**Kick-off: two-station floor track with two arc welding arms**

Our integration group builds welding cells to order. Customers load one fixture while the other is being welded, and today that takes two arms at each fixture. We need a floor track that moves one pair of six-axis arms between both fixtures. The arms are part of our supply. We expect 40 machines a year. It is a middle-priced product: cost matters, but a stopped cell costs the customer more.

**Work**
- Two stations 1,500 mm apart, with travel at 200 mm/s. Welding happens only at rest.
- Arms side by side at 700 mm centres, to suit the fixtures.
- Each arm carries 6 kg, centred up to 80 mm beyond its tool flange.
- Reach from the base axis to the wrist centre: at least 1,200 mm. Base rotation: at least 150° either way.
- Tool flange to ISO 9409-1-40-4-M6.
- After a shift, the tool point returns within ±0.5 mm.

**Place**
- Floor space 4,400 x 1,000 mm, not counting the arms' reach or the supply leads.
- The arms' mounting faces lie no more than 300 mm above the floor.
- Concrete floors, up to 10 mm high or low.
- Two-shift duty in weld spatter and grinding dust.
- The site crane lifts 200 kg, so an arm must be exchangeable as one unit within that.

**Supply and safety**
- The cell gives three-phase 200 V, 24 V DC and compressed air at 6 bar. Controller cabinets stand outside the track.
- ISO 10218-1 applies. The cell has a two-channel stop circuit.
- If any supply fails, the track and arms must hold still. A fitter must then be able to move the track by hand.

Processes and suppliers are open.

## Design

**1. What sets the loads**

The two arms (about 161 kg each) and a carriage of up to 170 kg make 492 kg moving. At 0.2 m/s that is only ½ × 492 × 0.2² = 10 J. The hard cases are the drive pushing into a stop, and both arms braking at full stretch.

**2. Two stations need a cylinder, not a servo axis**

A servo with rack and pinion could stop anywhere, but we need two places, and it adds a motor, a gearbox and an amplifier. A rodless cylinder is short, but grinding dust would wear the seal along its slot. I choose a tie-rod cylinder with a 100 mm bore.

- Thrust is 7,854 mm² × 0.6 MPa = 4.7 kN out and 4.2 kN back. Running needs about 600 N, or 0.8 bar over the piston, so changes in friction disturb the speed little.
- Taken as a bare 32 mm rod over the 2,570 mm from trunnion to joint, it buckles at 16 kN, 3.4 times the thrust. A 25 mm rod gives 1.3.
- Wholly behind the bed, the 1,852 mm body would make the machine 4.93 m long. A trunnion at the bed's end lets 1,008 mm of it lie between the beams.
- The stroke is 1,600 mm, so the external stops act before the cylinder's cushions.

**3. Stopping, placing and holding**

An absorber takes 4.7 kN × 25 mm + 10 J = 128 J of its 190 J. The mean force is 5.1 kN; I allow a 6.7 kN peak. A locked M16 bolt then sets the station.

A spring-closed rod lock holds 6 kN. Both arms braking along the track at the shoulder's 1,000 N m peak, with their mass 0.6 m out, push with 2 × 1,000 / 0.6 = 3.3 kN. A hand button on the lock's valve frees the vented carriage, as long as there is air. Without air, a hand pump on the lock's hose does it.

The stops lie 253 mm to the side of the cylinder. At rest under full thrust, the resulting 1.2 kN m of yaw puts 1.3 kN sideways on blocks 912 mm apart, which they carry easily, being rated at 60.2 kN each.

**4. A straight bed without a three-metre milling job**

A welded frame would need stress relief and a large machine. Two ground bars, 40 x 120 x 3,000 mm, are bolted to six small welded cross members instead. One rail's share of the dead weight, 2.4 kN in the middle of the longest 950 mm span, bends a bar by 0.04 mm.

Eight datum blocks line up the rear rail, and the front rail is set from it. The rails are size 35, with six long blocks.

Eight feet adjust by 12 mm either way. When both shoulders brake at 1,000 N m each, the couple over feet 326 mm apart is 6.1 kN. The arms' inertia at shoulder height adds 3.3 kN × 0.69 m / 0.326 m = 7.0 kN, so the feet are anchored, and each is bought for 10 kN of pull. How the feet on one side share the 13 kN must be worked out before release.

**5. Keeping spatter off the rails**

Bellows would burn. Fixed steel covers span the bed, and the carriage reaches round their edges: saddles below, 26.5 mm risers outside, and the deck 5 mm above. One dowel in each riser carries the thrust; the second sits in slots, which take up scatter in the pitch.

The 20 mm deck has four upright ribs and milled arm seats. Each rib has an M10 thread for an eye bolt, by which the carriage can be hauled by hand. The cable chain runs beside the bed, over the floor.

**6. Six axes sized at full stretch**

The shoulder stands 160 mm out, the upper arm is 560 mm long, and the forearm is 640 mm long and 110 mm above the elbow. Reach is 160 + 560 + √(640² + 110²) = 1,369 mm.

| Axis | Needed, N m | Motor × ratio, before losses | Reducer | Axis rated / peak |
|---|---|---|---|---|
| J1 | inertia only | 2.4 × 119 = 286 | 490 | 240 / 720 |
| J2 | about 310 | 4.8 × 119 = 571 | 420 | 410 / 1,000 |
| J3 | about 105 | 2.4 × 119 = 286 | 245 | 240 / 600 |
| J4, J5 | about 20 | 0.32 × 100 = 32 | 24 | 22 / 54 |
| J6 | inertia only | 0.32 × 50 = 16 | 11 | 10 / 23 |

The needs for J2 and J3 rest on estimated link masses. For J5 the payload gives 6 × 9.81 × 0.281 = 16.5 N m, and the hand the rest.

J1 to J3 use cycloidal reducers with their own main bearings. The wrist uses lighter strain wave units. A second bearing steadies the forearm, and another carries the hand's far side.

Hub screws work by friction. J2 holds 10 × 45 kN × 0.1 × 42 mm = 1,890 N m, and J3 12 × 28 kN × 0.1 × 32 mm = 1,075 N m. At the tool flange friction gives only about 22 N m against a 23 N m peak, so a pin carries the torque.

**7. Cables inside, mass low down**

An outside harness would catch on fixtures and burn. Hollow reducers let the leads pass through J1 to J4. In-line plugs under the caps and behind the wrist let a motor or the wrist come off.

The base and turret are iron: they are stiff, and their mass lies near the waist. The upper arm, elbow, fork and hand are A356 aluminium, because the shoulder must lift them.

A dog on the turret stops J1 at 171° either way against a mild steel finger. In a crash the finger's neck bends to absorb the energy; whether it can take all that of a stretched arm at 170°/s has yet to be calculated.

**8. How it is made, at 40 a year**

- **Arm castings:** sand cast. Eighty of each do not repay die casting tools. They need draft, a parting plane and machined seats.
- **Deck, posts, tray and covers:** laser-cut S235, folded or welded, with tapped holes in place of loose nuts where possible.
- **Beams, saddles and risers:** bright bar, sawn and ground.
- **Motor caps, hatches and wrist covers:** PA12 sintered from powder, with no tooling.
- **Shafts, gears and flange:** 42CrMo4, turned; the gears are hobbed and hardened.
- **Bought:** rails, cylinder, valves, chain, motors, reducers, bearings, belts, connectors and wire feeders, and the hand pump, ratchet puller, sling, two eye bolts and nut that go in the box.

**9. Assembly and service**

1. Weld and face the cross members. Bolt the beams to them, with dowels at the two end ones, then level and anchor the open bed.
2. Fit the stop bolts and both rails. Tighten the rear rail first and set the front one from it, then fit the blocks and saddles.
3. Fit the cylinder, absorbers, posts, valves and covers.
4. Dowel the risers and deck over the covers, then fit the switches and tray.
5. Build each arm aside, from turret to wrist. Tighten the forearm's bearing bell only when the tube has centred it.
6. Lift the arms on by their two eyes, then fit the chain and guard.
7. Tune the throttles, set the arms' side limits, test the stop circuit and teach both stations.

The valves and terminal box sit outside the far end post, in reach wherever the carriage stands. Waist, shoulder and elbow have grease nipples.

**10. Check against the brief**

- **1,500 mm at 200 mm/s:** travel met between the stop bolts. Speed to be tested when the throttles are set.
- **700 mm centres:** met, at ±350 mm on the deck.
- **6 kg at 80 mm:** not yet shown, with only 2 N m in hand on J4 and J5 and the hand's 3.5 N m an estimate. The hand must be weighed and the sum redone. The full welding cycle is to be tested.
- **Reach of 1,200 mm:** met, 1,369 mm.
- **Base rotation of 150°:** met, 170° in control.
- **Tool flange:** met, four M6 on 40 mm and a pin hole reamed to 6 H7. It is drawn at 6.006 mm, the middle of the fit; 6.02 mm would be 0.008 mm over its limit.
- **Return within ±0.5 mm:** to be tested. The track has no encoder, and play in the floating joint lies between lock and carriage. The 1,200 mm of aluminium links also grow by 0.5 mm in about 18 K, so the arms' warming over a shift needs a sum first.
- **Floor space:** met, 3,924 x 903 mm over valves, tray and the guard's lower lip.
- **Mounting height of 300 mm:** met, 261.5 mm, or 273.5 mm with the feet fully raised.
- **Floor error of 10 mm:** met, 12 mm either way.
- **Arm under 200 kg:** about 161 kg by estimate; to be weighed.
- **Spatter and dust, two shifts:** to be tested. The running gaps at the covers stay open, and need brush strips if dust gets through. The life of rails, absorbers and reducers at this duty is still to be calculated.
- **Hold on lost supply:** spring-closed lock and motor brakes are provided; to be tested. J2's brake must hold 310 / 119 = 2.6 N m, which its data sheet has to confirm.
- **Move by hand after that:** met by calculation; the push needed is to be tested. After a power failure the hand button frees the lock. If the air fails the button does nothing, because only air opens the lock, so a hand pump for 8 bar comes with the track; in service 6 bar opens the lock. The fitter presses the stop button to vent the cylinder, pulls the lock's hose out of its push-in fitting at the far end post and plugs it into the pump, whose check valve keeps the lock open. Before the air or the power is turned on again, the pump is let down and the hose put back. As running takes about 600 N, more than one fitter can push, a ratchet puller for 2 kN comes too, which is 3.3 times as much. It hooks into two M10 eye bolts, one in a deck rib and one held by a nut in a lug of the post at the bed's end. At the valves' end the lugs lie high enough for a straight pull over the cover. At the cylinder's end the lug lies at the post's foot, so a webbing sling in a wear sleeve leads from its eye bolt up over the cover's end to the puller. As the hand button must be held, a fitter who works the puller alone opens the lock with the pump after a power failure too.
- **ISO 10218-1:** to be assessed. J2 to J6 are limited by the controller alone, and J1's stop lets an arm swing over the other fixture while someone loads it. So each arm's safety board watches J1 to J3 through safety-rated encoders, and trips the stop circuit when the elbow or the wrist centre passes a side limit. There is one on either side, as the other fixture lies to the left at one station and to the right at the other. The limits are set in each cell, short of that fixture by the length of hand and torch and by the arm's stopping distance, which is to be measured.
- **Supply:** met, the motors take 200 V, the valves and brakes 24 V, and the cylinder 6 bar. The controller cabinets stand outside the track.
- **Middle price:** not costed; castings and bought parts must be priced before release.

One trade-off remains: after a full-speed waist crash the finger, buffers, dog and their screws must be renewed. That stops the cell, so the buyer must be asked whether a spare set should come with each track.

design.py (build123d, millimetres) builds the pieces and their assembly, and ends with product, the parts list, where each made piece names the folder of its shop programs. Its other words: bodies: what moves as one, the first standing still; joins: how the copies of a body hold; joints: a tree, each at 0 in the pose drawn; stops: copies that meet at the end of a range; loops: pins that close a linkage; couples: gears, screws, belts and cables; followers: pushed along until they touch; cables: drawn only; order: each copy with the way it comes from, and how far; show: about six seconds of the product at work; stands: false if it is held, hung or bolted down; mounted: what a wall, door or bench holds; yearly: how many are made in a year; spec: the ratings, loads, sizes and flows of such a product; drives: what moves each axis; tools: tool points with their payload. Part 1 of 5:

FILE: design.py
"""Air-driven two-position floor track that carries two six-axis arc welding arms."""

import math
from collections import defaultdict, namedtuple
from contextlib import contextmanager, nullcontext
from functools import cache

from build123d import *


# ---- Bed: x from the beams' cylinder end, y from their middle, z from their underside
LIFT = 38  # levelling feet under the bed, so that the chain's lower run lies on the floor
BED_L, BEAM_W, BEAM_H, BEAM_Y = 3000, 40, 120, 218
TRAVEL = 1500
RAIL_W, RAIL_H, RAIL_PITCH, RAIL_END = 34, 29, 80, 60  # profile rail 35
RAIL_HOLES = [(x, 0) for x in range(RAIL_END, BED_L, RAIL_PITCH)]
DATUM_X, DATUM, DATUM_LIP, DATUM_SCREW_Z = range(380, 2700, 320), (30, 8, 25), 5, 107  # blocks on the rear beam's ground side; its rail lies against their lips, and the front rail is set from it
BLOCK_L, BLOCK_W, BLOCK_H, BLOCK_HOLES = 138, 70, 48, (72, 50)  # long, low ball block 35
CROSS_X = (42, 495, 1445, 2080, 2700, 2958)
CROSS_W, CROSS_T, CROSS_L = 100, 20, 2 * BEAM_Y - BEAM_W
CHEEK_W, CHEEK_T, CHEEK_H, CHEEK_Z = 80, 10, 95, (45, 88)
CHEEK_DOWELS, DOWEL_D, DOWEL_L, DOWEL_DEPTH = [(-24, 66), (24, 66)], 12, 30, 20.5  # carry the thrust into the beams
FOOT_Y, FOOT_PAD, FOOT_STUD, ANCHOR_X = (-163, 163), (190, 70, 10), (17, 80), 72
FOOT_HEAD, FOOT_RECESS = (30, 5), (32, 6)  # the stud's head, and its room under the anchor plate
END_ANCHOR = (-34, 154)
BED_EARTH_AT, CLIP_AT = (-10, 5), (35, 5)  # the bed's earth screw, and the clip that grips its wire
COVER_L, COVER_W, COVER_T, COVER_Z, COVER_LIP = 1520, 500, 3, 200, 14
POST_T, POST_W, POST_NOTCH = 10, 216, (-10, 158)
POST_H, POST_OFF = COVER_Z - COVER_T, (CROSS_W + POST_T) / 2
POST_SCREWS, COVER_SCREW_Y = [(15, 11), (45, 11)], 100
SEAM_SCREWS = [(x, y) for x in (12, 30) for y in (-205, 0, 205)]
LEDGE, LUG, FAR_LUGS = (80, 430), (32, 45), (64, 172)
VALVE_AT, VALVE_SCREWS, TERMINALS_AT, TERMINAL_SCREWS = (36, 100), [(-63, 0), (63, 0)], (-74, 100), [(-20, 48), (20, 48)]  # outside the end post
GUARD_L, GUARD_LINE = BED_L / 2, [(313, 1.5), (283.5, 1.5), (283.5, 298.5), (187, 298.5)]
GUARD_RIB, GUARD_RIB_X, GUARD_SCREW_Z = (20, (10, 110)), (150, 750, 1350), (25, 95)
SHEET_T = 3  # sheets are bent to an inner radius of their thickness
EDGE_BREAK = 0.5  # on cut edges that a hand meets, where a piece is too large to tumble
CYL_Y, CYL_Z, CYL_X = -94, 88, 50  # axis, and the middle trunnion, whose block rocks 2 clear of its plate
CYL_BORE, CYL_ROD, CYL_CAP, CYL_CAP_L, CYL_ENDS, CYL_TIES, TRUNNION = 100, 32, 114, 36, (-858, 782), 89, 132
ROD_LOCK_L, HOSE_D = 140, 12
PEDESTAL_W, PEDESTAL_HOLES = 22, [(-30, 0), (30, 0)]
PEDESTAL_Y = (TRUNNION + PEDESTAL_W) / 2 + 0.2
PISTON_X, ROD_END_X, ROD_THREAD, ROD_NUT, COUPLING_L = 762, 2620, (-12, 28), 10, 90
HANGER_L, HANGER_T, HANGER_H, HANGER_Y, HANGER_SCREWS = 220, 20, 108, 160, range(-95, 41, 27)
DRIVE_LUG = (20, 88, 70)
STOP_X, STOP_Y, STOP_T, STOP_W, STOP_H = 160, 159, 25, 46, 145  # STOP_X: the stops' faces from the bed's ends
STOP_LAND = 5  # the stop block stands past its cheek's edge, so that it is welded to it on both sides
ABSORBER_Z, STOP_BOLT_Z, ABSORBER_L, ABSORBER_STROKE = 135, 80, 140, 25
SWITCH_RAIL, SWITCH_RAIL_X, SWITCH_RAIL_HOLES, SLOT_Z = (400, 24, 60), (45, 2515), (60, 370), 30
SWITCH_X, SWITCH_PLATE_W, SWITCH_PLATE_T, SWITCH_PLATE_LINE = (209, 2715), 76, 4, [(-26, 2), (-26, 64), (-1, 64)]
SWITCH_SCREWS, PLATE_SCREWS = [(-24, -9), (16, -9)], [(-25, SLOT_Z), (25, SLOT_Z)]
LEVER_AT, LEVER_L, ROLLER_D = (48, 85), 42, 18

# ---- Carriage: x from its middle
CARRIAGE_X, DECK_L, DECK_W, DECK_T, DECK_Z, WINDOW = 2265, 1100, 552, 20, 225, (250, 190)
BLOCK_X, KEY_HOLE = (-456, 0, 456), 15
SADDLE_Z, SADDLE_T, SADDLE_IN, RISER_W = BEAM_H + BLOCK_H, 12, 146, 20
DECK_SCREW_X, DECK_SCREW_Y = (-515, -205, -120, -15, 90, 200, 515), 266
DECK_DOWEL_X, DECK_DOWEL, DOWEL_SLOT_L = (-350, 350), (10, 50), 14  # tight in the riser; the first carries the thrust into saddle and deck, the second lines them up in slots
SEAT_DEPTH, ARM_SEAT, SEAT_TAIL, SEAT_R = 1.5, (348, (-185, 174)), (-133, 116), 10  # seats for the arms and risers, milled after welding
BLOCK_SCREW_SINK = (14, 7)
RIB_T, RIB_H, RIB_L, RIB_X, RIB_EYE = 12, 40, 536, 194, 205
ARM_X, ARM_Y = (-350, 350), 13
STRIKER_X = (STOP_X + TRAVEL + HANGER_L / 2 - CARRIAGE_X, BED_L - STOP_X - HANGER_L / 2 - CARRIAGE_X)
GREASE_X, GREASE_SCREWS, GREASE_H, GREASE_HOLE = 132, (-30, 30), 16, 18
TRAY_L, TRAY_LINE = 800, [(-279, 1.5), (-588.5, 1.5), (-588.5, 136.5), (-562, 136.5)]
TRAY_TONGUES = [(-535, -480), (-232, -168), (-144, 144), (168, 214)]
TRAY_ARM, TRAY_ARM_X, TRAY_ARM_Y = (30, 295), (-535, 235), (-286, -560)
BRACKET_LINE, BRACKET_SCREW_X, BRACKET_SCREW_Y = [(-625, 38.5), (-570.5, 38.5), (-570.5, 4.5), (-497, 4.5)], (-603, -510), (-90, 90)
CAM_X, CAM_L, CAM_H, CAM_T, CAM_Y, CAM_SCREWS, SPACER, SPACER_SCREWS = 500, 100, 38, 6, -284, (-38, 38), (28, 20), (-27, 27)

# ---- Cable chain
CHAIN_PITCH, CHAIN_W, CHAIN_H, CHAIN_ROOM, CHAIN_LINKS = 91, 283, 84, (250, 62), 18
CHAIN_X, CHAIN_Y, CHAIN_TURN, CHAIN_FIRST = 580, -437, 35, 17  # fixed pivot; degrees a link in the bend, and at its start
CHAIN_LANES = [((16, 60), (12, 20), (5, 110), (8, 85)), ((16, -45), (12, -75), (5, -10), (8, -24))]  # diameter and place of each arm's power, encoder and earth cable and gas hose
SPARE_LANES = ((18, 39), (18, -105))  # for the welding leads
LUG_T, LUG_L = 1.5, 16

# ---- P-clip 5 x 12
P_CLIP_D = 5  # diameter of the cable, pipe or hose that it holds
P_CLIP_W = 12  # width of the steel band
P_CLIP_T = 0.8  # thickness of the band
P_CLIP_LINER = 1.5  # thickness of the rubber under the band
P_CLIP_BEND = 1.5  # inner radius of the upper leg's bend
P_CLIP_HOLE = 5.3  # screw hole
P_CLIP_HX = 11.5  # from the bundle's axis to the screw
P_CLIP_END = 17.5  # from the bundle's axis to the legs' end
P_CLIP_RUN = 3.62  # straight rubber on the lower leg
P_CLIP_ARC = 272  # how far the rubber goes round the loop
P_CLIP_WIDE = 14.4  # width over the rubber

# ---- Arm: axes
SHOULDER, UPPER_L, UPPER_LEAN, ELBOW_RISE, FORE_L, HAND_OFFSET, HAND_L = (160, 430), 560, 2.5, 110, 640, 22, 200
DRAFT, REGISTER = 1.2, 3  # degrees on castings; depth to which a reducer's output is centred
DOWEL_FIT, PLAY = 0.03, 0.08  # a dowel's interference at one end and play at the other; clearance off a spigot
BONDED, FLOAT = 0.02, 0.6  # play of a bearing ring that is set with retaining compound; of a housing that its bearing centres before it is screwed tight
KEYS, KEY_END = {8: (2, 10, 1.2, 1), 19: (6, 20, 3.5, 2.8)}, 1  # DIN 6885 A by shaft: width and height, length, depth in shaft and hub; from the shaft's end
MARK = (2.5, 1)  # drilled dots: a pair across each joint lines up at its zero
GREASE_PORT = 9.73  # Rp 1/8
GREASE_PORTS = {1: (-38, (0, -120)), 2: (-11, (-30, 30)), 3: (-9, (-30, -120))}  # by reducer: place along its axis, angles of nipple and outlet plug
# Base
FOOT, FOOT_T, FOOT_HOLES, FOOT_BLEND, FOOT_PADS = 336, 16, 300, 4, ((122, 158), -179, 10)
FOOT_DOWELS = [(-150, -110), (110, 150)]  # the foot seats one way only
BASE_R, BASE_H, BASE_WALL, BASE_DECK = 167, 145, 13, (96, 112)
EARTH_LUG = (-118, -276)
BOX_W, BOX_TOP, BOX_BACK, SLOPE = 220, (-203, 130), -288, 50
SOCKET_X, SOCKET_DOWN, SOCKET_HOLES, SOCKET_WINDOW, GAS_INLET = (-28, 52), 78, (32, 83), (35, 60, 5.5), (-80, 108)  # 10 B housings
WAIST_STOP_T, STOP_FOOT, STOP_NECK, STOP_HEAD = 15, (70, (22, 52)), (20, 16, 8), (25, (129, 146))  # foot and head: width, heights; neck: widths at its root and top, blend
STOP_ANGLE, STOP_SEAT, STOP_PAD, STOP_PAD_H, STOP_SCREWS = 60, 168, ((155, 172), 76, 3), 54, [(-20, 37), (20, 37)]  # on the base's wall
BUFFER, BUFFER_Z = (15, 6), 137
DOG_R, DOG_Z, DOG, DOG_ANGLES = 175, 154, (16, 11), (-120, -60, 180)  # in the first hole the dog stops J1 at 171 degrees either way; two in the others, at 111
# Turret
TURRET_Z, RING_R, RING_TOP, TURRET_WALL = 148, 183, 212, 9
TURRET_ROWS = [(RING_TOP, 0, 179, 179), (270, 28, 160, 182), (340, 58, 130, 172), (410, 90, 99, 146)]  # z, middle y, half x, half y
TURRET_SIDE, TURRET_LEDGE = 54, 268  # cut back for the upper arm
TURRET_STEP = (-34, 227)  # and over the right box
BARREL_R, BARREL_X, BARREL_SEAM, CAP_SPIGOT = 93, (-102, 58), 45, 12
RIDGE_Y, RIDGE_TOP, EYES = -38, 415, [(-135, -21), (35, -21)]
HOUSE_X, HOUSE_BACK, HOUSE_TOP = (-150, 36), -187, 276
HOOD_X, HOOD_LINE = (-134, 6), [(-39, HOUSE_TOP), (-39, 393), (-119, 393, 25), (-180, 333, 25), (-180, HOUSE_TOP)]
HOOD_SCREWS = [(x, y) for x in (HOOD_X[0] - 7, HOOD_X[1] + 7) for y in (-140, -170)]
DRAINS = [(-118, -160), (-8, -160), (-118, -60)]  # they also clamp the casting on the mill
HATCH, HATCH_HOLES, HATCH_WINDOW = (70, 88, 8), (58, 76), (46, 64)
HATCHES = [("-X", -150, (62, 276), 0), ("-X", -178, (-128, 210), 0), ("+X", 160, (-134, 192), 90)]  # side, x, middle, turn
BOARD, BOARD_HOLES, BOARD_TRUNK, BOARD_PLUGS = (42, 60, 1.6), (33, 51), (-16.5, -12), [(13, y) for y in range(-15, 16, 6)]
BOARD_CELL, CELL_PEGS = (-3.5, 0), (12, 46.5)  # AA holder
J1_MODULE, J1_PINION, J1_WHEEL, J1_FACE, J1_PINION_L, J1_MOTOR_Z, J1_MOTOR_ANGLE = 1.5, 30, 110, 14, 28, 218, 243
J1_MOTOR_AT = tuple(J1_MODULE * (J1_PINION + J1_WHEEL) / 2 * f(math.radians(J1_MOTOR_ANGLE)) for f in (math.cos, math.sin))
BACKLASH = 0.06  # of the module
GEAR_ROOM_TOP, WAIST_SEAL, RING_SOLE, J2_WEB = 204, (72, 12), 118, 22  # bore for seal 50 x 72 x 8
# Upper arm
ARM_FACE, ARM_BACK, ARM_WALL, ARM_FLOOR = 62, 110, 8, 10
ARM_HUBS, ARM_BOWS = [((-10, 0), 92), ((0, UPPER_L), 71)], (700, 520)  # hubs; radii of the back and the front
PANEL, PANEL_AT, PANEL_HOLES = (104, 130, 5), (-66, 301), (88, 114)  # thin enough to pass raw castings
HUB_OPENINGS, HUB_RING_T, HUB_DOWELS, HUB_DOWEL_L = (104, 82), 4, {2: (10, 62), 3: (6, 49)}, 20  # the register centres each hub, and one dowel clocks it; by reducer: diameter, circle
# Elbow
ELBOW_R, ELBOW_X, ELBOW_WALL, ELBOW_WEB = 72, (-82, 36), 7, 18
GEARBOX_Y, GEARBOX_HALF, PILLAR_BACK, PILLAR_TOP = (25, 168), 52, -70, 96
FEEDER_Z, FEEDER_SCREWS, CONDUIT_AT = 165, [(5, 50), (5, 100)], (122, 104)
OUTLET_X, OUTLET_Y, OUTLET_Z, OUTLET_D, FEEDER_INLET = -57, (8, -14), 76, 11, -62  # the gas hose and the feeder's lead leave the barrel under their sockets
CAP_L, CAP_WALL, CAP_SCREW_ANGLES = 68, 5, (60, 195, 315)
BELL_L, BELL_PLATE, BELL_T, BELL_HOLES = 82, 108, 12, 81
BELL_REGISTER, BELL_BORE, BELL_SEAT = 13, 72, (78 + BONDED, 18.5)  # for bearing 60 x 78 x 10 and its seal
TUBE_BEARING = (232, 242)  # a relieved lead lies before it, and the seal's track behind it
TUBE_END, TUBE_BORE, TUBE_FLOOR, TUBE_SPIGOT, TUBE_PCD = 436, 50, 10, 56, 68
TUBE_JOURNAL = [(29.7, 188), (29.7, TUBE_BEARING[0] - 2), (30 - BONDED / 2, TUBE_BEARING[0] - 1), (30 - BONDED / 2, TUBE_BEARING[1]), (31, TUBE_BEARING[1]), (31, 251)]
TUBE_LINE = [(42, 251), (40, 279), (39, 282), (39, 385), (42, 413), (43, 416), (43, TUBE_END)]
WRIST_PLATE, WRIST_PLATE_T, WRIST_HOLES = 86, 12, 68
# Wrist: y and z from the J5 axis
FORK_R, FORK_L, FORK_HALF, FORK_GAP, FORK_SEAT = 46, 125, 47, 34, 41
FORK_BACK = TUBE_END + WRIST_PLATE_T - FORE_L
FORK_WINDOW, WRIST_MOTOR_Y = ((-156, -66), 26), (-90, -132)
FORK_BRIDGE = -122  # ahead of here, the walls over and under the motors are thick enough to feed one cheek from the other
SIDE_COVER_H, SIDE_COVER_SCREWS = 20, [(-50, 37), (-50, -37), (-143, 34), (-143, -34)]
PLATE_EARS = [(12, 32), (12, -32)]
PULLEY_D, PULLEY_X, PULLEY_W, BELT_W = 22.2, 51, 12, 9  # HTD 3M, 24 teeth
DRUM_R, HAND_HALF, COLLAR_D, COLLAR_Z, NOSE_T, NOSE_PCD = 38, 31, 88, (-102, -122), 12, 79
HAND_PLUG, PLUG_SEAT, PLUG_SEAT_D = (28, -74), -25, 34  # DIN 908 M26 x 1.5
GREASE_WAY, GREASE_WAY_Y, GREASE_WAY_LEAN = (9, 96), 32, 10  # from the spur gears through the plug's chamber to the mitre gears
RETAINER_T, RETAINER_SCREWS, OUTPUT_PINS = 2, [(-17, 5), (17, 5)], {4: [(15, 0)], 6: [(17, 0)]}
SHAFT_D, LAY_BEARING_Z, SPUR_TEETH, SPUR_FACE, SPUR_Z, BEVEL_TEETH, BEVEL_BACK = 8, (-30, -106), 22, 6, -119, 20, 20  # module 1
TRUNNION_X, TRUNNION_PCD, TRUNNION_D, HAND_WEB = (21, 26, 31, 36, 45), 52, (44, 60), 8
TRUNNION_JOURNAL = 30 - BONDED
CROSS_SHAFT, LAY_SHAFT = (8, PULLEY_X + PULLEY_W), (SPUR_Z, -8)  # their ends
TOOL_D, TOOL_PCD, TOOL_SPIGOT, TOOL_RECESS, FLANGE_WEB = 62, 40, (49.98, 6.5), 25, 8  # ISO 9409-1-40-4-M6, with its 50 h8 spigot
# Harness
SLEEVES = {1: (43, 54, 25), 2: (25, 36, 12), 3: (22, 33, 12), 4: (11.5, 19, 10)}  # in the cable tubes' mouths, by reducer: bore, collar, length
WAIST_CLAMP, ARM_CLAMP, CLAMP_L, CLAMP_SCREWS = (23, 15), (19, 12), 20, [(-18, 0), (18, 0)]  # bore, and its height over the wall
BASE_CLAMP_Y, TURRET_CLAMP_AT, HUB_CLAMP_R, HUB_CLAMP_ANGLES, ARM_EARTH = -125, (-20, 330), 100, (114, 246), (-86, 320)
LEAD_PLUG, LEAD_PLUG_PITCH, LEAD_PLUG_ROWS = (10, -8, 30), 11, {2: (11, 132), 3: (8, 13)}  # diameter and ends; by motor: count, first angle
WRIST_PLUGS, WRIST_PLUGS_Y = (16, 24), 415

# ---- Reducers, about z with the output up: flange, its screws, body below it, output, its screws, cable tube, input
Reducer = namedtuple("Reducer", "od ft pcd n m body depth top out outd opcd on om tube tube_l shaft stub")
REDUCERS = {
    1: Reducer(222, 18, 204, 8, 8, 182, 30, 182, 36, 150, 120, 6, 10, 50, 78, 90, 4),
    2: Reducer(170, 14, 156, 12, 8, 140, 38, 140, 32, 110, 84, 10, 10, 30, 146, 52, 0),
    3: Reducer(134, 12, 120, 12, 6, 106, 34, 106, 26, 84, 64, 12, 8, 27, 134, 44, 0),
    4: Reducer(84, 7, 74, 12, 3, 64, 28, 64, 20, 54, 40, 12, 3, 16, 100, 28, 0),
    5: Reducer(78, 5, 70, 6, 3, 40, 3, 62, 26, 50, 36, 6, 4, 0, 0, SHAFT_D, 14),
    6: Reducer(70, 24, 62, 6, 3, 44, 6, 54, 34, 46, 16, 4, 4, 0, 0, SHAFT_D, 21),
}
# ---- Servo motors, about z with the shaft up: frame, flange, screws, spigot, lengths of stator, brake and encoder, shaft
Motor = namedtuple("Motor", "frame flange pcd m spigot stator brake encoder shaft shaft_l bore")
MOTORS = {
    1: Motor(80, 0, 90, 5, 70, 68, 28, 20, 19, 36, 0),
    2: Motor(108, 138, 124, 6, 95, 66, 26, 16, 40, 25, 31),
    3: Motor(80, 104, 92, 5, 70, 60, 24, 16, 35, 22, 28),
    4: Motor(48, 63, 55, 3, 40, 42, 18, 12, 22, 16, 17),
    5: Motor(38, 0, 45, 3, 30, 50, 24, 16, SHAFT_D, 16, 0),
}
MOTOR_FLANGE_T = 8

# ---- Screws: pitch, clearance hole, cap head's diameter, key
Thread = namedtuple("Thread", "pitch clear head key")
THREADS = {3: Thread(0.5, 3.4, 5.5, 2.5), 4: Thread(0.7, 4.5, 7, 3), 5: Thread(0.8, 5.5, 8.5, 4), 6: Thread(1, 6.6, 10, 5),
           8: Thread(1.25, 9, 13, 6), 10: Thread(1.5, 11, 16, 8), 16: Thread(2, 17.5, 24, 14), 20: Thread(2.5, 22, 30, 17),
           26: Thread(1.5, 0, 0, 0), 33: Thread(1.5, 0, 0, 0), GREASE_PORT: Thread(0.907, 0, 0, 5)}
SUNK_HEAD = 2.24  # ISO 10642: head over thread diameter
WASHERS = {8: (8.4, 16, 1.6), 16: (17, 30, 3)}  # ISO 7089
ADD, CUT = Mode.ADD, Mode.SUBTRACT
ORIGIN = [(0, 0)]


# ================================================================ Features
def grid(a, b, middle=(0, 0)):
    return [(middle[0] + i * a / 2, middle[1] + j * b / 2) for i in (-1, 1) for j in (-1, 1)]


def ring(pcd, count, start=0, middle=(0, 0)):
    turns = [math.radians(start + 360 * k / count) for k in range(count)]
    return [(middle[0] + pcd / 2 * math.cos(t), middle[1] + pcd / 2 * math.sin(t)) for t in turns]


def case_holes(r, middle=(0, 0)):
    return ring(r.pcd, r.n, 180 / r.n, middle)


def output_holes(r, middle=(0, 0)):
    return ring(r.opcd, r.on, 90 + 180 / r.on, middle)


def spots(face, at, points=ORIGIN):
    """Places on the face that looks along "+X" ... "-Z" at that coordinate; points give the two other coordinates."""
    k = "XYZ".index(face[1])
    normal = [int(face[0] + "1") * (i == k) for i in range(3)]
    return [Plane((*p[:k], at, *p[k:]), x_dir=(0, 1, 0) if k == 0 else (1, 0, 0), z_dir=normal).location for p in points]


def raised(places, by):
    return [p * Pos(0, 0, by) for p in places]


def radial(radius, z, angles):
    """Places that look outward from the z axis."""
    return [Rot(0, 0, a) * Pos(radius, 0, z) * Rot(0, 90, 0) for a in angles]


def block(x, y, z, mode=ADD, r=0, along=Axis.Z):
    """A box between limits; a single number is a size about zero. r rounds the edges along one axis, or all."""
    x, y, z = (sorted(v) if isinstance(v, tuple) else (-v / 2, v / 2) for v in (x, y, z))
    box = Solid.make_box(x[1] - x[0], y[1] - y[0], z[1] - z[0], Plane((x[0], y[0], z[0])))
    add(box.fillet(r, box.edges().filter_by(along) if along else box.edges()) if r else box, mode=mode)


def boss(places, d, height, top=None, mode=ADD):
    with Locations(*places):
        if top:
            Cone(d / 2, top / 2, height, align=(Align.CENTER, Align.CENTER, Align.MIN), mode=mode)
        else:
            Cylinder(d / 2, height, align=(Align.CENTER, Align.CENTER, Align.MIN), mode=mode)


def holes(places, d, depth):
    boss(raised(places, -depth), d, depth, mode=CUT)


def seat(places, d, depth, lead=0.5):
    """A bore with a lead-in chamfer."""
    holes(places, d, depth)
    boss(raised(places, -lead), d, lead, d + 2 * lead, CUT)


def tapped(places, m, depth):
    """A blind thread; its core hole goes two pitches deeper."""
    holes(places, m, depth)
    holes(places, round(m - THREADS[m].pitch, 1), depth + 2 * THREADS[m].pitch)


def reamed(places, d, depth):
    """A blind pin hole that ends in its drill's point."""
    drill = round(d - 0.249, 1)
    for place in places:
        turned([(0, 0), (d / 2, 0), (d / 2, -depth), (drill / 2, -depth), (0, -depth - 0.3 * drill)], place, CUT)


def drilled(places, d, depth):
    """A blind hole that ends in its drill's point."""
    for place in places:
        turned([(0, 0.5), (d / 2, 0.5), (d / 2, -depth), (0, -depth - 0.3 * d)], place, CUT)


def clearance(places, m, depth):
    holes(places, THREADS[m].clear, depth)


def countersunk(places, m, depth):
    clearance(places, m, depth)
    sink = (SUNK_HEAD * m - THREADS[m].clear) / 2
    boss(raised(places, -sink), THREADS[m].clear, sink, SUNK_HEAD * m, CUT)


def break_edges(part, pick=lambda middle: True):
    """Chamfers the square outer edges; pick chooses among them by their middles."""
    sides = defaultdict(list)
    for face in part.faces():
        for edge in face.edges():
            sides[edge].append(face.normal_at(edge @ 0.5))
    chamfer([e for e, n in sides.items() if n[0].dot(n[-1]) < 0.5 and pick(e @ 0.5) and not part.is_inside(e @ 0.5 + (n[0] - n[-1]) * 0.1)], EDGE_BREAK)


def outline(points):
    """A face from corners (u, v) or (u, v, radius)."""
    face = Face(Wire.make_polygon([p[:2] for p in points]))
    if face.normal_at().Z < 0:
        face = Face(Wire.make_polygon([p[:2] for p in points[::-1]]))
    for p in points:
        if len(p) > 2 and p[2] > 0:
            face = face.fillet_2d(p[2], [face.vertices().sort_by_distance((*p[:2], 0))[0]])
    return face


def oblong(u, v, r=0):
    u, v = (w if isinstance(w, tuple) else (-w / 2, w / 2) for w in (u, v))
    return [(u[0], v[0], r), (u[1], v[0], r), (u[1], v[1], r), (u[0], v[1], r)]


def prism(axis, points, start, end, mode=ADD):
    """An outline in the two other coordinates, extruded along the axis."""
    plane = {"X": Plane.YZ.offset(start), "Y": Plane.XZ.offset(-end), "Z": Plane.XY.offset(start)}[axis]
    extrude(plane * outline(points), end - start, dir=plane.z_dir, mode=mode)


def drafted(shape, left, right, r=0, mode=ADD):
    """An outline in y and z, drawn both ways from the parting at x = 0; r rounds both ends."""
    face = shape if isinstance(shape, Face) else outline(shape)
    halves = []
    for length in (-left, right):
        half = Solid.extrude_taper(face, (0, 0, length), DRAFT)
        halves.append(Plane.YZ * (half.fillet(r, half.faces().sort_by(Axis.Z)[-1].edges()) if r else half))
    add(halves[0].mirror(Plane.YZ).fuse(halves[1]), mode=mode)


def turned(points, place=Location(), mode=ADD):
    """A half section (radius, height), revolved about the z axis of a place."""
    revolve(place * (Plane.XZ * outline(points)), Axis(place.position, Plane(place).z_dir), mode=mode)


def sleeve(inner, outer, low, high, mode=ADD):
    turned(oblong((inner / 2, outer / 2), (low, high)), mode=mode)


def hexagon(flats, low, high, mode=ADD):
    prism("Z", ring(flats / math.cos(math.pi / 6), 6), low, high, mode)


def key_shape(d, end, way, mode=ADD):
    """A parallel key on the +x side of a shaft, or its slot; way: the side of the key on which the shaft's end lies."""
    wide, long, deep, _ = KEYS[d]
    with BuildSketch(mode=Mode.PRIVATE) as shape:
        SlotOverall(long, wide, 90)
    extrude(Plane.YZ.offset(d / 2 - deep) * Pos(0, end - way * (KEY_END + long / 2)) * shape.face(), wide, dir=(1, 0, 0), mode=mode)


def keyway(d, low, high):
    wide, _, _, deep = KEYS[d]
    block((0, d / 2 + deep), wide, (low, high), CUT)


def grease_ports(k, radius):
    """Where the inlet and the outlet lie about a reducer's seat."""
    return radial(radius, *GREASE_PORTS[k])


def pipe_holes(places, depth):
    holes(places, GREASE_PORT, 10)
    holes(places, round(GREASE_PORT - THREADS[GREASE_PORT].pitch, 1), depth)


def clamp_screws(place, wall):
    """A harness clamp's screws, on the far side of the wall that it stands on."""
    return [place * p for p in spots("-Z", -wall, CLAMP_SCREWS)]


def folded(line, thick=SHEET_T):
    """The section of a sheet whose middle follows a line of square bends."""
    ways = [(Vector(*b) - Vector(*a)).normalized() for a, b in zip(line, line[1:])]
    sides = {1: [], -1: []}
    for k, p in enumerate(line):
        near = ways[max(k - 1, 0):k + 1]
        out = sum((Vector(-w.Y, w.X) for w in near), Vector()) * thick / 2
        turn = near[0].cross(near[-1]).Z
        for s, side in sides.items():
            side.append((p[0] + s * out.X, p[1] + s * out.Y, abs(turn) * thick * (1 + (s * turn < 0))))
    return sides[1] + sides[-1][::-1]


def flank(module, teeth, backlash):
    """Radius and half angle along an involute flank of 20 degrees, from root to tip."""
    pitch = module * teeth / 2
    base, root, tip = pitch * math.cos(math.radians(20)), pitch - 1.25 * module, pitch + module
    involute = lambda r: math.tan(a := math.acos(min(base / r, 1))) - a
    half = (math.pi * module / 2 - backlash) / (2 * pitch) + involute(pitch)
    return [(r, half - involute(r)) for r in (root + (tip - root) * k / 4 for k in range(5))]


def spur_teeth(module, teeth, low, high):
    side, edges = flank(module, teeth, BACKLASH * module), []
    at = lambda r, a, k: Vector(r, 0, low).rotate(Axis.Z, math.degrees(a) + 360 * k / teeth)
    for k in range(teeth):
        rise, fall = [at(r, -a, k) for r, a in side], [at(r, a, k) for r, a in side[::-1]]
        edges += [Edge.make_spline(rise), Edge.make_line(rise[-1], fall[0]), Edge.make_spline(fall), Edge.make_line(fall[-1], at(side[0][0], -side[0][1], k + 1))]
    extrude(Face(Wire(edges)), high - low, dir=(0, 0, 1))


# ================================================================ Bed
BEAM_DOWELS = [(x + u, z) for x in (CROSS_X[0], CROSS_X[-1]) for u, z in CHEEK_DOWELS]
GUARD_SCREWS = [(x, z) for x in GUARD_RIB_X for z in GUARD_SCREW_Z]


def beam(side):
    inner, outer = ("-Y", "+Y")[::side]
    with BuildPart() as bar:
        block((0, BED_L), BEAM_W, (0, BEAM_H))
        break_edges(bar.part)
        tapped(spots("+Z", BEAM_H, RAIL_HOLES), 8, 16)
        seat(spots(outer, side * BEAM_W / 2, [(x, z) for x in CROSS_X for z in CHEEK_Z]), 10, BEAM_W, EDGE_BREAK)
        reamed(spots(inner, -side * BEAM_W / 2, BEAM_DOWELS), DOWEL_D - DOWEL_FIT, DOWEL_DEPTH + 1)
        if side > 0:
            tapped(spots(outer, BEAM_W / 2, [(x + start, z) for start in (0, GUARD_L) for x, z in GUARD_SCREWS]), 8, 16)
        else:
            tapped(spots(inner, BEAM_W / 2, [(x, DATUM_SCREW_Z) for x in DATUM_X]), 6, 10)
            tapped(spots(outer, -BEAM_W / 2, [(x + h, SLOT_Z) for x in SWITCH_RAIL_X for h in SWITCH_RAIL_HOLES]), 5, 12)
    return bar.part


def make_front_beam():
    return beam(1)


def make_rear_beam():
    return beam(-1)


def make_datum_block():
    long, thick, leg = DATUM
    with BuildPart() as datum:  # eight of them stand for a shoulder that is too long to mill
        block(long, (-leg, DATUM_LIP), (-thick, 0))
        block(long, (0, DATUM_LIP), (0, (BEAM_W - RAIL_W) / 2))
        clearance(spots("+Z", 0, [(0, DATUM_SCREW_Z - BEAM_H)]), 6, thick)
    return datum.part


PEDESTAL_AT = [(CYL_X - CROSS_X[0], CYL_Y + s * PEDESTAL_Y) for s in (-1, 1)]


def off_cheeks(p):
    return abs(p.Y) < CROSS_L / 2 - 1 or p.Z < CROSS_T - 1


def make_trunnion_plate():
    with BuildPart() as plate:
        block(CROSS_W, CROSS_L, (0, CROSS_T))
        block((-CROSS_W, 10), (CYL_Y - 56, CYL_Y + 56), (0, CROSS_T), CUT, 10)
        fillet(plate.edges().filter_by(Axis.Z).group_by(Axis.X)[0].sort_by(Axis.Y)[1:3], 2)
        break_edges(plate.part, off_cheeks)
        seat(spots("-Z", 0, [(x + u, y) for x, y in PEDESTAL_AT for u, _ in PEDESTAL_HOLES]), 10, CROSS_T, EDGE_BREAK)
        tapped(spots("-X", -CROSS_W / 2, POST_SCREWS), 8, 18)
        seat(spots("-Z", 0, [END_ANCHOR]), THREADS[10].clear, CROSS_T, EDGE_BREAK)
    return plate.part


def make_cross_plate():
    with BuildPart() as plate:
        block(CROSS_W, CROSS_L, (0, CROSS_T))
        break_edges(plate.part, off_cheeks)
        holes(spots("+Z", CROSS_T, [(0, y) for y in FOOT_Y]), 20, CROSS_T)
        tapped(spots("+Z", CROSS_T, [BED_EARTH_AT, (CLIP_AT[0], CLIP_AT[1] - P_CLIP_HX)]), 5, 12)
        for face, x in (("-X", -CROSS_W / 2), ("+X", CROSS_W / 2)):
            tapped(spots(face, x, POST_SCREWS), 8, 18)
    return plate.part


def make_cross_cheek():
    with BuildPart() as cheek:
        prism("Z", [(-CHEEK_W / 2, 0), (CHEEK_W / 2, 0), (CHEEK_W / 2, CHEEK_H, 10), (-CHEEK_W / 2, CHEEK_H, 10)], 0, CHEEK_T)
        countersunk(spots("+Z", CHEEK_T, [(0, z - CROSS_T) for z in CHEEK_Z]), 10, CHEEK_T)
        holes(spots("+Z", CHEEK_T, [(x, z - CROSS_T) for x, z in CHEEK_DOWELS]), DOWEL_D + DOWEL_FIT, CHEEK_T)
    return cheek.part


def make_stop_block():
    half, cheek = STOP_W / 2, CROSS_L / 2 - CHEEK_T - STOP_Y
    with BuildPart() as stop:
        prism("Z", [(-half, 0), (cheek, 0), (cheek, 80), (half, 90), (half, STOP_H, 12), (-half, STOP_H, 12)], 0, STOP_T)
        holes(spots("+Z", STOP_T, [(0, ABSORBER_Z - CROSS_T)]), 33, STOP_T)  # M33 x 1.5
        holes(spots("+Z", STOP_T, [(0, STOP_BOLT_Z - CROSS_T)]), 16, STOP_T)
    return stop.part


GUARD_FACE = GUARD_LINE[1][0] + SHEET_T / 2


def make_guard_rib():
    with BuildPart() as bar:  # stands the guard off the front beam
        block(GUARD_RIB[0], (BEAM_Y + BEAM_W / 2, GUARD_FACE - SHEET_T), GUARD_RIB[1])
        clearance(spots("+Y", GUARD_FACE, [(0, z) for z in GUARD_SCREW_Z]), 8, GUARD_FACE - BEAM_Y)
    return bar.part


def post_plate(high):
    half, (y, z) = POST_W / 2, POST_NOTCH
    with BuildPart() as post:
        prism("Z", [(y, 0), (half, 0), (half, high), (-half, high), (-half, z), (y, z, 5)], 0, POST_T)
        clearance(spots("+Z", POST_T, POST_SCREWS), 8, POST_T)
    return post.part


def make_seam_post():
    return post_plate(POST_H - POST_T)


POST_THREADS = spots("+Y", POST_H, [(s * COVER_SCREW_Y, POST_T / 2) for s in (-1, 1)])


def make_cover_post():
    with BuildPart() as post:
        add(post_plate(POST_H))
        tapped(POST_THREADS, 4, 10)
    return post.part


def make_end_post():
    with BuildPart() as post:  # carries the valves and the terminal box where a hand reaches them
        block(POST_W, (0, POST_H), (0, POST_T))
        clearance(spots("+Z", POST_T, POST_SCREWS), 8, POST_T)
        tapped(POST_THREADS, 4, 10)
        for (y, z), points in ((VALVE_AT, VALVE_SCREWS), (TERMINALS_AT, TERMINAL_SCREWS)):
            holes(spots("+Z", POST_T, [(y + u, z + v) for u, v in points]), 5, POST_T)
    return post.part


def make_post_lug():
    with BuildPart() as lug:
        prism("Z", [(0, -LUG[1] / 2), (LUG[0], -LUG[1] / 2, 3), (LUG[0], LUG[1] / 2, 3), (0, LUG[1] / 2)], 0, POST_T)
        clearance(spots("+Z", POST_T, [(LUG[0] / 2, 0)]), 10, POST_T)
    return lug.part


def make_seam_ledge():
    with BuildPart() as ledge:
        block(*LEDGE, (0, POST_T), r=3)
        holes(spots("+Z", POST_T, [(s * x, y) for x, y in SEAM_SCREWS for s in (-1, 1)]), 4, POST_T)
    return ledge.part


COVER_SCREWS = SEAM_SCREWS + [(CROSS_X[-1] + POST_OFF - BED_L / 2, s * COVER_SCREW_Y) for s in (-1, 1)]
COVER_LINE = [(s * (COVER_W - COVER_T) / 2, z) for s, z in ((-1, -COVER_LIP), (-1, -COVER_T / 2), (1, -COVER_T / 2), (1, -COVER_LIP))]


def make_cover():
    with BuildPart() as sheet:
        prism("X", folded(COVER_LINE), 0.5, COVER_L)
        break_edges(sheet.part)
        countersunk(spots("+Z", 0, COVER_SCREWS), 4, COVER_T)
    return sheet.part


def make_guard():
    with BuildPart() as guard:
        prism("X", folded(GUARD_LINE), 0.5, GUARD_L - 0.5)
        break_edges(guard.part)
        clearance(spots("+Y", GUARD_FACE, GUARD_SCREWS), 8, SHEET_T)
        holes(spots("+Y", GUARD_FACE, [(CARRIAGE_X + GREASE_X - TRAVEL, SADDLE_Z - GREASE_H / 2)]), GREASE_HOLE, SHEET_T)  # for a grease gun, at either station
    return guard.part


def make_switch_rail():
    length, deep, high = SWITCH_RAIL
    slot = [(-deep, 4.5), (4 - deep, 4.5), (4 - deep, 10), (-10, 10)]
    with BuildPart() as rail:
        prism("X", oblong((-deep, 0), (0, high), 2), 0, length)
        prism("X", [(y, SLOT_Z + z) for y, z in slot] + [(y, SLOT_Z - z) for y, z in slot[::-1]], 0, length, CUT)
        for z in (6, high - 14):
            block((0, length), (-deep, -8), (z, z + 8), CUT)
        break_edges(rail.part, lambda p: not 1 < p.X < length - 1)
        clearance(spots("-Y", -10, [(x, SLOT_Z) for x in SWITCH_RAIL_HOLES]), 5, 10)
    return rail.part


SWITCH_Z = SWITCH_PLATE_LINE[1][1] + SWITCH_PLATE_T / 2


def make_switch_plate():
    with BuildPart() as plate:
        prism("X", folded(SWITCH_PLATE_LINE, SWITCH_PLATE_T), -SWITCH_PLATE_W / 2, SWITCH_PLATE_W / 2)
        clearance(spots("-Y", -SWITCH_RAIL[1] - SWITCH_PLATE_T, PLATE_SCREWS), 5, SWITCH_PLATE_T)
        holes(spots("+Z", SWITCH_Z, SWITCH_SCREWS), 4, SWITCH_PLATE_T)
    return plate.part


# ================================================================ Carriage
BLOCK_SCREWS = [p for x in BLOCK_X for p in grid(*BLOCK_HOLES, (x, BEAM_Y))]
RISER_H = DECK_Z - DECK_T + SEAT_DEPTH - SADDLE_Z - SADDLE_T
DRIVE_X = ROD_END_X + COUPLING_L + DRIVE_LUG[0] / 2 - CARRIAGE_X
HANGERS = {1: STRIKER_X, -1: (DRIVE_X,)}


def hanger_screws(side):
    return [(x + u * math.copysign(1, x), side * HANGER_Y) for x in HANGERS[side] for u in HANGER_SCREWS]


def dowel_slot(side):
    """Close across the track; along it, it takes up the scatter of the dowels' distance."""
    with BuildSketch(mode=Mode.PRIVATE) as shape:
        with Locations((DECK_DOWEL_X[1], side * DECK_SCREW_Y)):
            SlotOverall(DOWEL_SLOT_L, DECK_DOWEL[0] + DOWEL_FIT)
    return shape.face()


def saddle(side):
    """Lies on three ball blocks and reaches out past the cover's edge."""
    with BuildPart() as bar:
        block(DECK_L, (side * SADDLE_IN, side * DECK_W / 2), (0, SADDLE_T))
        with Locations(*spots("+Z", SADDLE_T, [(x, side * y) for x, y in BLOCK_SCREWS])):  # the blocks find their line before these are tightened
            CounterBoreHole(THREADS[8].clear / 2, BLOCK_SCREW_SINK[0] / 2, BLOCK_SCREW_SINK[1])
        countersunk(spots("+Z", SADDLE_T, hanger_screws(side)), 10, SADDLE_T)
        holes(spots("+Z", SADDLE_T, [(GREASE_X + u, side * DECK_SCREW_Y) for u in GREASE_SCREWS]), 5, SADDLE_T)
        holes(spots("+Z", SADDLE_T, [(DECK_DOWEL_X[0], side * DECK_SCREW_Y)]), DECK_DOWEL[0] + DOWEL_FIT, SADDLE_T)
        extrude(dowel_slot(side), SADDLE_T, mode=CUT)
        holes(spots("+Z", SADDLE_T, [(x, side * DECK_SCREW_Y) for x in DECK_SCREW_X]), 8, SADDLE_T)
        if side < 0:
            holes(spots("-Z", 0, [(s * CAM_X + u, -DECK_SCREW_Y) for s in (-1, 1) for u in SPACER_SCREWS]), 5, SADDLE_T)
    return bar.part


def make_front_saddle():
    return saddle(1)


def make_rear_saddle():
    return saddle(-1)


def make_riser():
    with BuildPart() as bar:  # lifts the deck over the cover
        block(DECK_L, RISER_W, (0, RISER_H))
        clearance(spots("+Z", RISER_H, [(x, 0) for x in DECK_SCREW_X]), 8, RISER_H)
        holes(spots("+Z", RISER_H, [(x, 0) for x in DECK_DOWEL_X]), DECK_DOWEL[0] - DOWEL_FIT, RISER_H)
    return bar.part


RISER_SEAT_Y = DECK_W / 2 - RISER_W - 1


def make_deck():
    top = lambda points: spots("+Z", DECK_T, points)
    with BuildPart() as deck:
        block(DECK_L, DECK_W, (0, DECK_T))
        block(*WINDOW, (0, DECK_T), CUT, 12)
        for s in (-1, 1):
            block(DECK_L, (s * RISER_SEAT_Y, s * DECK_W / 2), (0, SEAT_DEPTH), CUT)
        break_edges(deck.part, lambda p: p.Z > SEAT_DEPTH + 1 or abs(p.Y) < RISER_SEAT_Y - 1)
        for s in (-1, 1):
            seat(top([(x, s * y) for x, y in BLOCK_SCREWS]), KEY_HOLE, DECK_T, EDGE_BREAK)  # a key reaches the blocks' screws where a cover is off
            clearance(top([(x, s * DECK_SCREW_Y) for x in DECK_SCREW_X]), 8, DECK_T)
            holes(top([(DECK_DOWEL_X[0], s * DECK_SCREW_Y)]), DECK_DOWEL[0] + DOWEL_FIT, DECK_T)
            extrude(dowel_slot(s), DECK_T, mode=CUT)
        for x in ARM_X:
            for shape in (oblong(*ARM_SEAT, SEAT_R), oblong(SEAT_TAIL, (-DECK_W, 0))):
                extrude(Pos(x, ARM_Y, DECK_T) * outline(shape), -SEAT_DEPTH, mode=CUT)
            holes(top(grid(FOOT_HOLES, FOOT_HOLES, (x, ARM_Y))), 16, DECK_T)
            holes(top([(x + u, ARM_Y + v) for u, v in FOOT_DOWELS]), DOWEL_D - DOWEL_FIT, DECK_T)
        chamfer(deck.edges().filter_by(Axis.X).group_by(Axis.Y)[0].filter_by_position(Axis.Z, DECK_T - SEAT_DEPTH - 0.1, DECK_T - SEAT_DEPTH + 0.1), EDGE_BREAK)  # where the seats run out
    return deck.part


def make_deck_rib():
    half = RIB_L / 2
    with BuildPart() as rib:
        prism("Z", [(-half, 0), (half, 0), (half, 3), (half - RIB_H, RIB_H), (RIB_H - half, RIB_H), (-half, 3)], 0, RIB_T)
        break_edges(rib.part, lambda p: p.Y > 1)
        holes(spots("+Z", RIB_T, [(RIB_EYE, RIB_H / 2)]), 10, RIB_T)  # M10, for the hand puller's eye bolt
    return rib.part


def make_tray_arm():
    with BuildPart() as bar:
        block(TRAY_ARM[0], (-DECK_W / 2 - TRAY_ARM[1], -DECK_W / 2), (0, DECK_T))
        holes(spots("+Z", DECK_T, [(0, y) for y in TRAY_ARM_Y]), 4, DECK_T)
    return bar.part


def make_hanger():
    half = HANGER_L / 2
    with BuildPart() as plate:  # one takes the drive lug, two strike the stops
        prism("Z", [(-half, 0), (-half, -HANGER_H, 5), (half, -HANGER_H, 5), (half, 0)], 0, HANGER_T)
        tapped(spots("+Y", 0, [(x, HANGER_T / 2) for x in HANGER_SCREWS]), 10, 21)
    return plate.part


def make_drive_lug():
    thick, long, high = DRIVE_LUG
    reach = CYL_Y + HANGER_Y - HANGER_T / 2
    with BuildPart() as lug:
        prism("Z", [(-reach, -25), (long - reach, -25, 15), (long - reach, high - 25, 15), (-reach, high - 25)], 0, thick)
        clearance(spots("+Z", thick), 20, thick)
    return lug.part


def bracket_screws(row):
    return [(BRACKET_SCREW_X[row], CHAIN_Y + y) for y in BRACKET_SCREW_Y]


def make_tray():
    with BuildPart() as tray:
        prism("X", folded(TRAY_LINE), -DECK_L / 2, TRAY_L - DECK_L / 2)
        for span in TRAY_TONGUES:
            block(span, (TRAY_LINE[0][0], RISER_W - DECK_W / 2), (0, SHEET_T))
        break_edges(tray.part)
        clearance(spots("+Z", SHEET_T, [(x, -DECK_SCREW_Y) for x in DECK_SCREW_X[:-1]] + bracket_screws(1)), 8, SHEET_T)
        countersunk(spots("+Z", SHEET_T, [(x, y) for x in TRAY_ARM_X for y in TRAY_ARM_Y]), 4, SHEET_T)
    return tray.part


BRACKET_TOP = [BRACKET_LINE[k][1] + SHEET_T / 2 for k in (0, -1)]


def make_chain_bracket():
    half = CHAIN_ROOM[0] / 2 + 7
    with BuildPart() as bracket:
        prism("Y", folded(BRACKET_LINE), -half, half)
        for row in (0, 1):
            clearance(spots("+Z", BRACKET_TOP[row], [(x, y - CHAIN_Y) for x, y in bracket_screws(row)]), 8, SHEET_T)
    return bracket.part


def make_cam_spacer():
    with BuildPart() as bar:
        block(CAM_L, (0, SPACER[0]), (-SPACER[1], 0))
        clearance(spots("+Z", 0, [(x, -DECK_SCREW_Y - CAM_Y) for x in SPACER_SCREWS]), 5, SPACER[1])
        tapped(spots("-Y", 0, [(x, -SPACER[1] / 2) for x in CAM_SCREWS]), 5, 12)
    return bar.part


def make_switch_cam():
    half = CAM_L / 2
    with BuildPart() as cam:
        prism("Z", [(-half, 0), (-half, 12 - CAM_H, 4), (16 - half, -CAM_H, 8), (half - 16, -CAM_H, 8), (half, 12 - CAM_H, 4), (half, 0)], 0, CAM_T)
        with BuildSketch():
            with Locations(*[(x, -SPACER[1] / 2) for x in CAM_SCREWS]):
                SlotOverall(12, 6)
        extrude(amount=CAM_T, mode=CUT)
    return cam.part


# ================================================================ Bought parts of the track
def rail_section(play):
    w, n, h = RAIL_W / 2 + play, RAIL_W / 2 - 4.5 + play, RAIL_H + play
    side = [(w, 0), (w, 13), (n, 17), (n, 20), (w, 23), (w, h - 1.5), (w - 1.5, h)]
    return side + [(-y, z) for y, z in side[::-1]]


def make_rail():
    with BuildPart() as rail:
        prism("X", rail_section(0), 0, BED_L)
        with Locations(*spots("+Z", RAIL_H, RAIL_HOLES)):
            CounterBoreHole(4.5, 7, 12)
    return rail.part


def make_ball_block():
    with BuildPart() as runner:
        block(106, BLOCK_W, (7.5, BLOCK_H))
        block(BLOCK_L, BLOCK_W - 2, (7.5, BLOCK_H - 6))  # end caps with scrapers
        prism("X", rail_section(0.05), -BLOCK_L, BLOCK_L, CUT)
        holes(spots("+Z", BLOCK_H, grid(*BLOCK_HOLES)), 8, 12)
    return runner.part


def make_levelling_foot():
    with BuildPart() as foot:  # its stud turns in the plate and holds the bed down by its head; it is set from above, 12 up or down, before the covers go on
        block(*FOOT_PAD[:2], (0, FOOT_PAD[2]), r=20)
        boss(spots("+Z", FOOT_PAD[2]), 40, FOOT_STUD[0] - FOOT_PAD[2], 30)
        sleeve(0, 20, *FOOT_STUD)
        holes(spots("-Z", 0), *FOOT_RECESS)
        boss(spots("-Z", FOOT_RECESS[1]), *FOOT_HEAD)
        hexagon(10, FOOT_STUD[1] - 10, FOOT_STUD[1], CUT)
        clearance(spots("+Z", FOOT_PAD[2], [(-ANCHOR_X, 0), (ANCHOR_X, 0)]), 16, FOOT_PAD[2])  # floor anchors
    return foot.part


CAP_X = (CYL_ENDS[0] - CYL_CAP_L, CYL_ENDS[1] + CYL_CAP_L)
PORT_X = [(a + b) / 2 for a, b in zip(CYL_ENDS, CAP_X)]
PORTS, LOCK_PORT = spots("+Z", CYL_CAP / 2, [(x, 0) for x in PORT_X]), (CAP_X[1] + ROD_LOCK_L / 2, 0)

def make_cylinder_body():
    (back, front), nose = CYL_ENDS, CAP_X[1] + ROD_LOCK_L
    with BuildPart() as body:
        boss(spots("+X", back), CYL_BORE + 7, front - back)
        for span in zip(CYL_ENDS, CAP_X):
            block(span, CYL_CAP, CYL_CAP, r=8, along=Axis.X)
        block(40, TRUNNION, TRUNNION, r=12, along=Axis.X)
        boss(spots("+Y", -TRUNNION / 2 - 25), 25, TRUNNION + 50)
        block((CAP_X[1], nose), CYL_CAP, CYL_CAP, r=14, along=Axis.X)  # rod lock: springs close it, air opens it
        boss(spots("+Y", CYL_CAP / 2, [LOCK_PORT]), 14, 16)
        for face, x in (("-X", CAP_X[0]), ("+X", nose)):
            holes(spots(face, x, grid(CYL_TIES, CYL_TIES)), 19, 10)
            boss(raised(spots(face, x, grid(CYL_TIES, CYL_TIES)), -10), 15, 8)  # tie rod nuts
        boss(spots("+X", back, grid(CYL_TIES, CYL_TIES)), 12, front - back)
        holes(spots("-X", CAP_X[0]), 55, 3)
        holes(spots("+X", front), CYL_BORE, front - back)
        holes(spots("+X", front + 28), 40, front - back + 56)  # cushion chambers
        holes(spots("+X", nose), CYL_ROD + 0.1, nose - front)
        holes(PORTS, 20.96, 12)  # G1/2
        holes(PORTS, 12, CYL_CAP / 2)
        holes(spots("+Z", CYL_CAP / 2, [(x, 28) for x in PORT_X]), 8, 3)  # cushion screws
    return body.part


def make_cylinder_rod():
    shoulder, tip = (ROD_END_X - PISTON_X + u for u in ROD_THREAD)
    with BuildPart() as rod:  # cushion sleeves, piston with two seals and a guide ring, rod, M20 x 1.5 end
        half = [(18, 46), (19.5, 20), (48, 20), (48, 16), (49.95, 16), (49.95, 10), (48, 10), (48, 5), (49.95, 5)]
        turned([(0, -46)] + [(r, -x) for r, x in half] + half[::-1] + [(CYL_ROD / 2, 46), (CYL_ROD / 2, shoulder), (10, shoulder), (10, tip), (0, tip)], spots("+X", 0)[0])
    return rod.part


def make_trunnion_pedestal():
    high = CYL_Z - CROSS_T
    with BuildPart() as pedestal:
        block(116, PEDESTAL_W, (0, 14), r=4)
        prism("Y", [(-20, 0), (20, 0), (20, high + 22, 18), (-20, high + 22, 18)], -PEDESTAL_W / 2, PEDESTAL_W / 2)
        holes(spots("+Y", 15, [(0, high)]), 25.05, 30)
        clearance(spots("+Z", 14, PEDESTAL_HOLES), 10, 14)
    return pedestal.part


def make_floating_joint():
    with BuildPart() as joint:
        hexagon(32, 0, 22)
        turned([(0, 22), (25, 22), (28, 25), (28, 66), (25, 69), (13, 69), (13, 78), (17, 78), (17, COUPLING_L), (10, COUPLING_L), (10, COUPLING_L + 44), (0, COUPLING_L + 44)])
        holes(spots("-Z", 0), 20, 32)
    return joint.part


def make_throttle():
    with BuildPart() as elbow:
        boss(spots("+Z", -10), 20.96, 10)  # G1/2
        hexagon(24, 0, 6)
        boss(spots("+Z", 6), 24, 22)
        boss(spots("+Z", 28), 10, 5)
        boss(spots("+Z", 33), 18, 8)
        boss(spots("-Y", 0, [(0, 17)]), 21, 34)
        holes(spots("-Y", -34, [(0, 17)]), HOSE_D, 20)
        holes(spots("-Y", -34, [(0, 17)]), 7, 34)
        holes(spots("-Z", -10), 9, 33)
    return elbow.part


def make_piston_sensor():
    with BuildPart() as sensor:  # clamps on a tie rod
        block(30, (-7, 16), (-14, 7), r=2, along=Axis.X)
        holes(spots("+X", 15), 12, 30)
        block(30, (-8, 0), 12, CUT)
    return sensor.part


def make_absorber_body():
    with BuildPart() as body:
        turned([(0, 0), (14, 0), (16.5, 2), (16.5, ABSORBER_L), (5.05, ABSORBER_L), (5.05, 70), (0, 70)])
    return body.part


def make_absorber_plunger():
    with BuildPart() as plunger:  # origin at its button's face
        turned([(0, 0), (11, 0), (12.5, -1.5), (12.5, -14), (5, -14), (5, -80), (0, -80)])
    return plunger.part


def make_absorber_nut():
    with BuildPart() as nut:
        sleeve(33, 42, 0, 8)
    return nut.part


VALVE_PORTS, VALVE_PORT_Y, VALVE_PORT_Z = {"lock": -46, "rod end": -24, "back end": -2, "supply": 22, "cable": 45}, -56, 18


def make_valve_set():
    with BuildPart() as valve:
        block(140, 30, (0, 6), r=4)
        clearance(spots("+Z", 6, VALVE_SCREWS), 5, 6)
        block(112, 80, (0, 30))  # sub-base
        block((14, 54), (-38, 20), (30, 62), r=2)  # soft start, and two dump valves in series
        block((-18, 10), 52, (30, 62), r=2)  # 5/3 valve
        block((-38, -22), (-26, 20), (30, 54), r=2)  # the rod lock's valve, and its hand button
        boss(spots("+Z", 54, [(-30, -12)]), 12, 8)
        for x, span in ((24, (20, 44)), (44, (20, 44)), (-4, (26, 48)), (-4, (-48, -26)), (-30, (20, 44))):  # coils
            block((x - 7, x + 7), span, (32, 52), r=3)
        boss(spots("+Z", 30, [(-47, y) for y in (-20, 20)]), 14, 26)  # a pressure switch for each chamber
        boss(spots("-Y", -40, [(x, VALVE_PORT_Z) for x in VALVE_PORTS.values()]), 19, -40 - VALVE_PORT_Y)
        boss(spots("+Y", 40, [(x, VALVE_PORT_Z) for x in (-24, 0, 34)]), 16, 15, 11)  # exhaust throttles with silencers
    return valve.part


def make_terminal_box():
    with BuildPart() as box:
        block(60, (0, 56), (0, 6), r=5)
        clearance(spots("+Z", 6, TERMINAL_SCREWS), 5, 6)
        block(60, 80, (0, 50), r=5)
    return box.part


def make_grease_distributor():
    with BuildPart() as manifold:
        block(76, RISER_W, (0, GREASE_H), r=2)
        turned([(0, 0), (4, 0), (4, 2.5), (3, 2.5), (0, 0.5)], spots("-Y", -RISER_W / 2, [(0, GREASE_H / 2)])[0])  # cup nipple
        clearance(spots("+Z", GREASE_H, [(x, 0) for x in GREASE_SCREWS]), 5, GREASE_H)
    return manifold.part


def make_limit_switch():
    x, z = LEVER_AT
    with BuildPart() as switch:
        block((-34, 30), (-43, -3), (SWITCH_Z, SWITCH_Z + 42), r=4, along=Axis.X)
        block((30, 64), (-39, -9), (z - 15, z + 15), r=4, along=Axis.Y)
        boss(spots("-X", -34, [(-25, z)]), 28, 8)
        holes(spots("-X", -42, [(-25, z)]), 18, 5)
        boss(spots("-Y", -39, [LEVER_AT]), 18, 2)
        holes(spots("-Y", -41, [LEVER_AT]), 7.1, 22)
        clearance(spots("+Z", SWITCH_Z + 42, SWITCH_SCREWS), 4, 42)
        holes(spots("+Z", SWITCH_Z + 42, SWITCH_SCREWS), 8, 11)
    return switch.part


def make_slot_nut():
    with BuildPart() as body:
        block(20, 19.6, (-6, 0))
        block(20, 8.8, (0, 2))
        holes(spots("+Z", 2), 5, 8)
    return body.part


def make_switch_lever():
    with BuildPart() as lever:
        boss(spots("+Y", -0.2), 7, 21)
        prism("Y", oblong(14, (-7, LEVER_L - 6), 5), -4, -0.2)
        block(6, (-8, -0.2), (LEVER_L - 22, LEVER_L - 12))
        block(6, (-8, -5), (LEVER_L - 14, LEVER_L))
        boss(spots("-Y", -5.5, [(0, LEVER_L)]), ROLLER_D, 5.5)
    return lever.part


def chain_knuckle(slot=32):
    """The round end of a link: outer plates with their eyes and rosettes, and room for the next link's inner plates."""
    for s, face in ((-1, "-Y"), (1, "+Y")):
        side = spots(face, s * CHAIN_W / 2)
        holes(raised(side, -7.7), 60, 9)
        block((-50, 12), (s * (CHAIN_W / 2 - 7.7), s * (CHAIN_W / 2 - 16.7)), (-50, slot), CUT)
        turned(oblong((36.5, 38.5), (-1.5, 0)), side[0], CUT)
        holes(spots(face, s * CHAIN_W / 2, ring(53, 3, 10)), 15, 3)
    holes(spots("+Y", CHAIN_W / 2), 32.2, CHAIN_W)


def chain_socket(x):
    """The hollow end of a link: inner plates with their pins."""
    holes(spots("+Y", CHAIN_W / 2, [(x, 0)]), CHAIN_H + 0.6, CHAIN_W)
    for s, face in ((-1, "-Y"), (1, "+Y")):
        prism("Y", [(x - 48, -26), (x + 26, -26, 25), (x + 26, 26, 25), (x - 48, 26)], *sorted((s * CHAIN_ROOM[0] / 2, s * (CHAIN_W / 2 - 8))))
        boss(spots(face, s * (CHAIN_W / 2 - 8), [(x, 0)]), 32, 8)
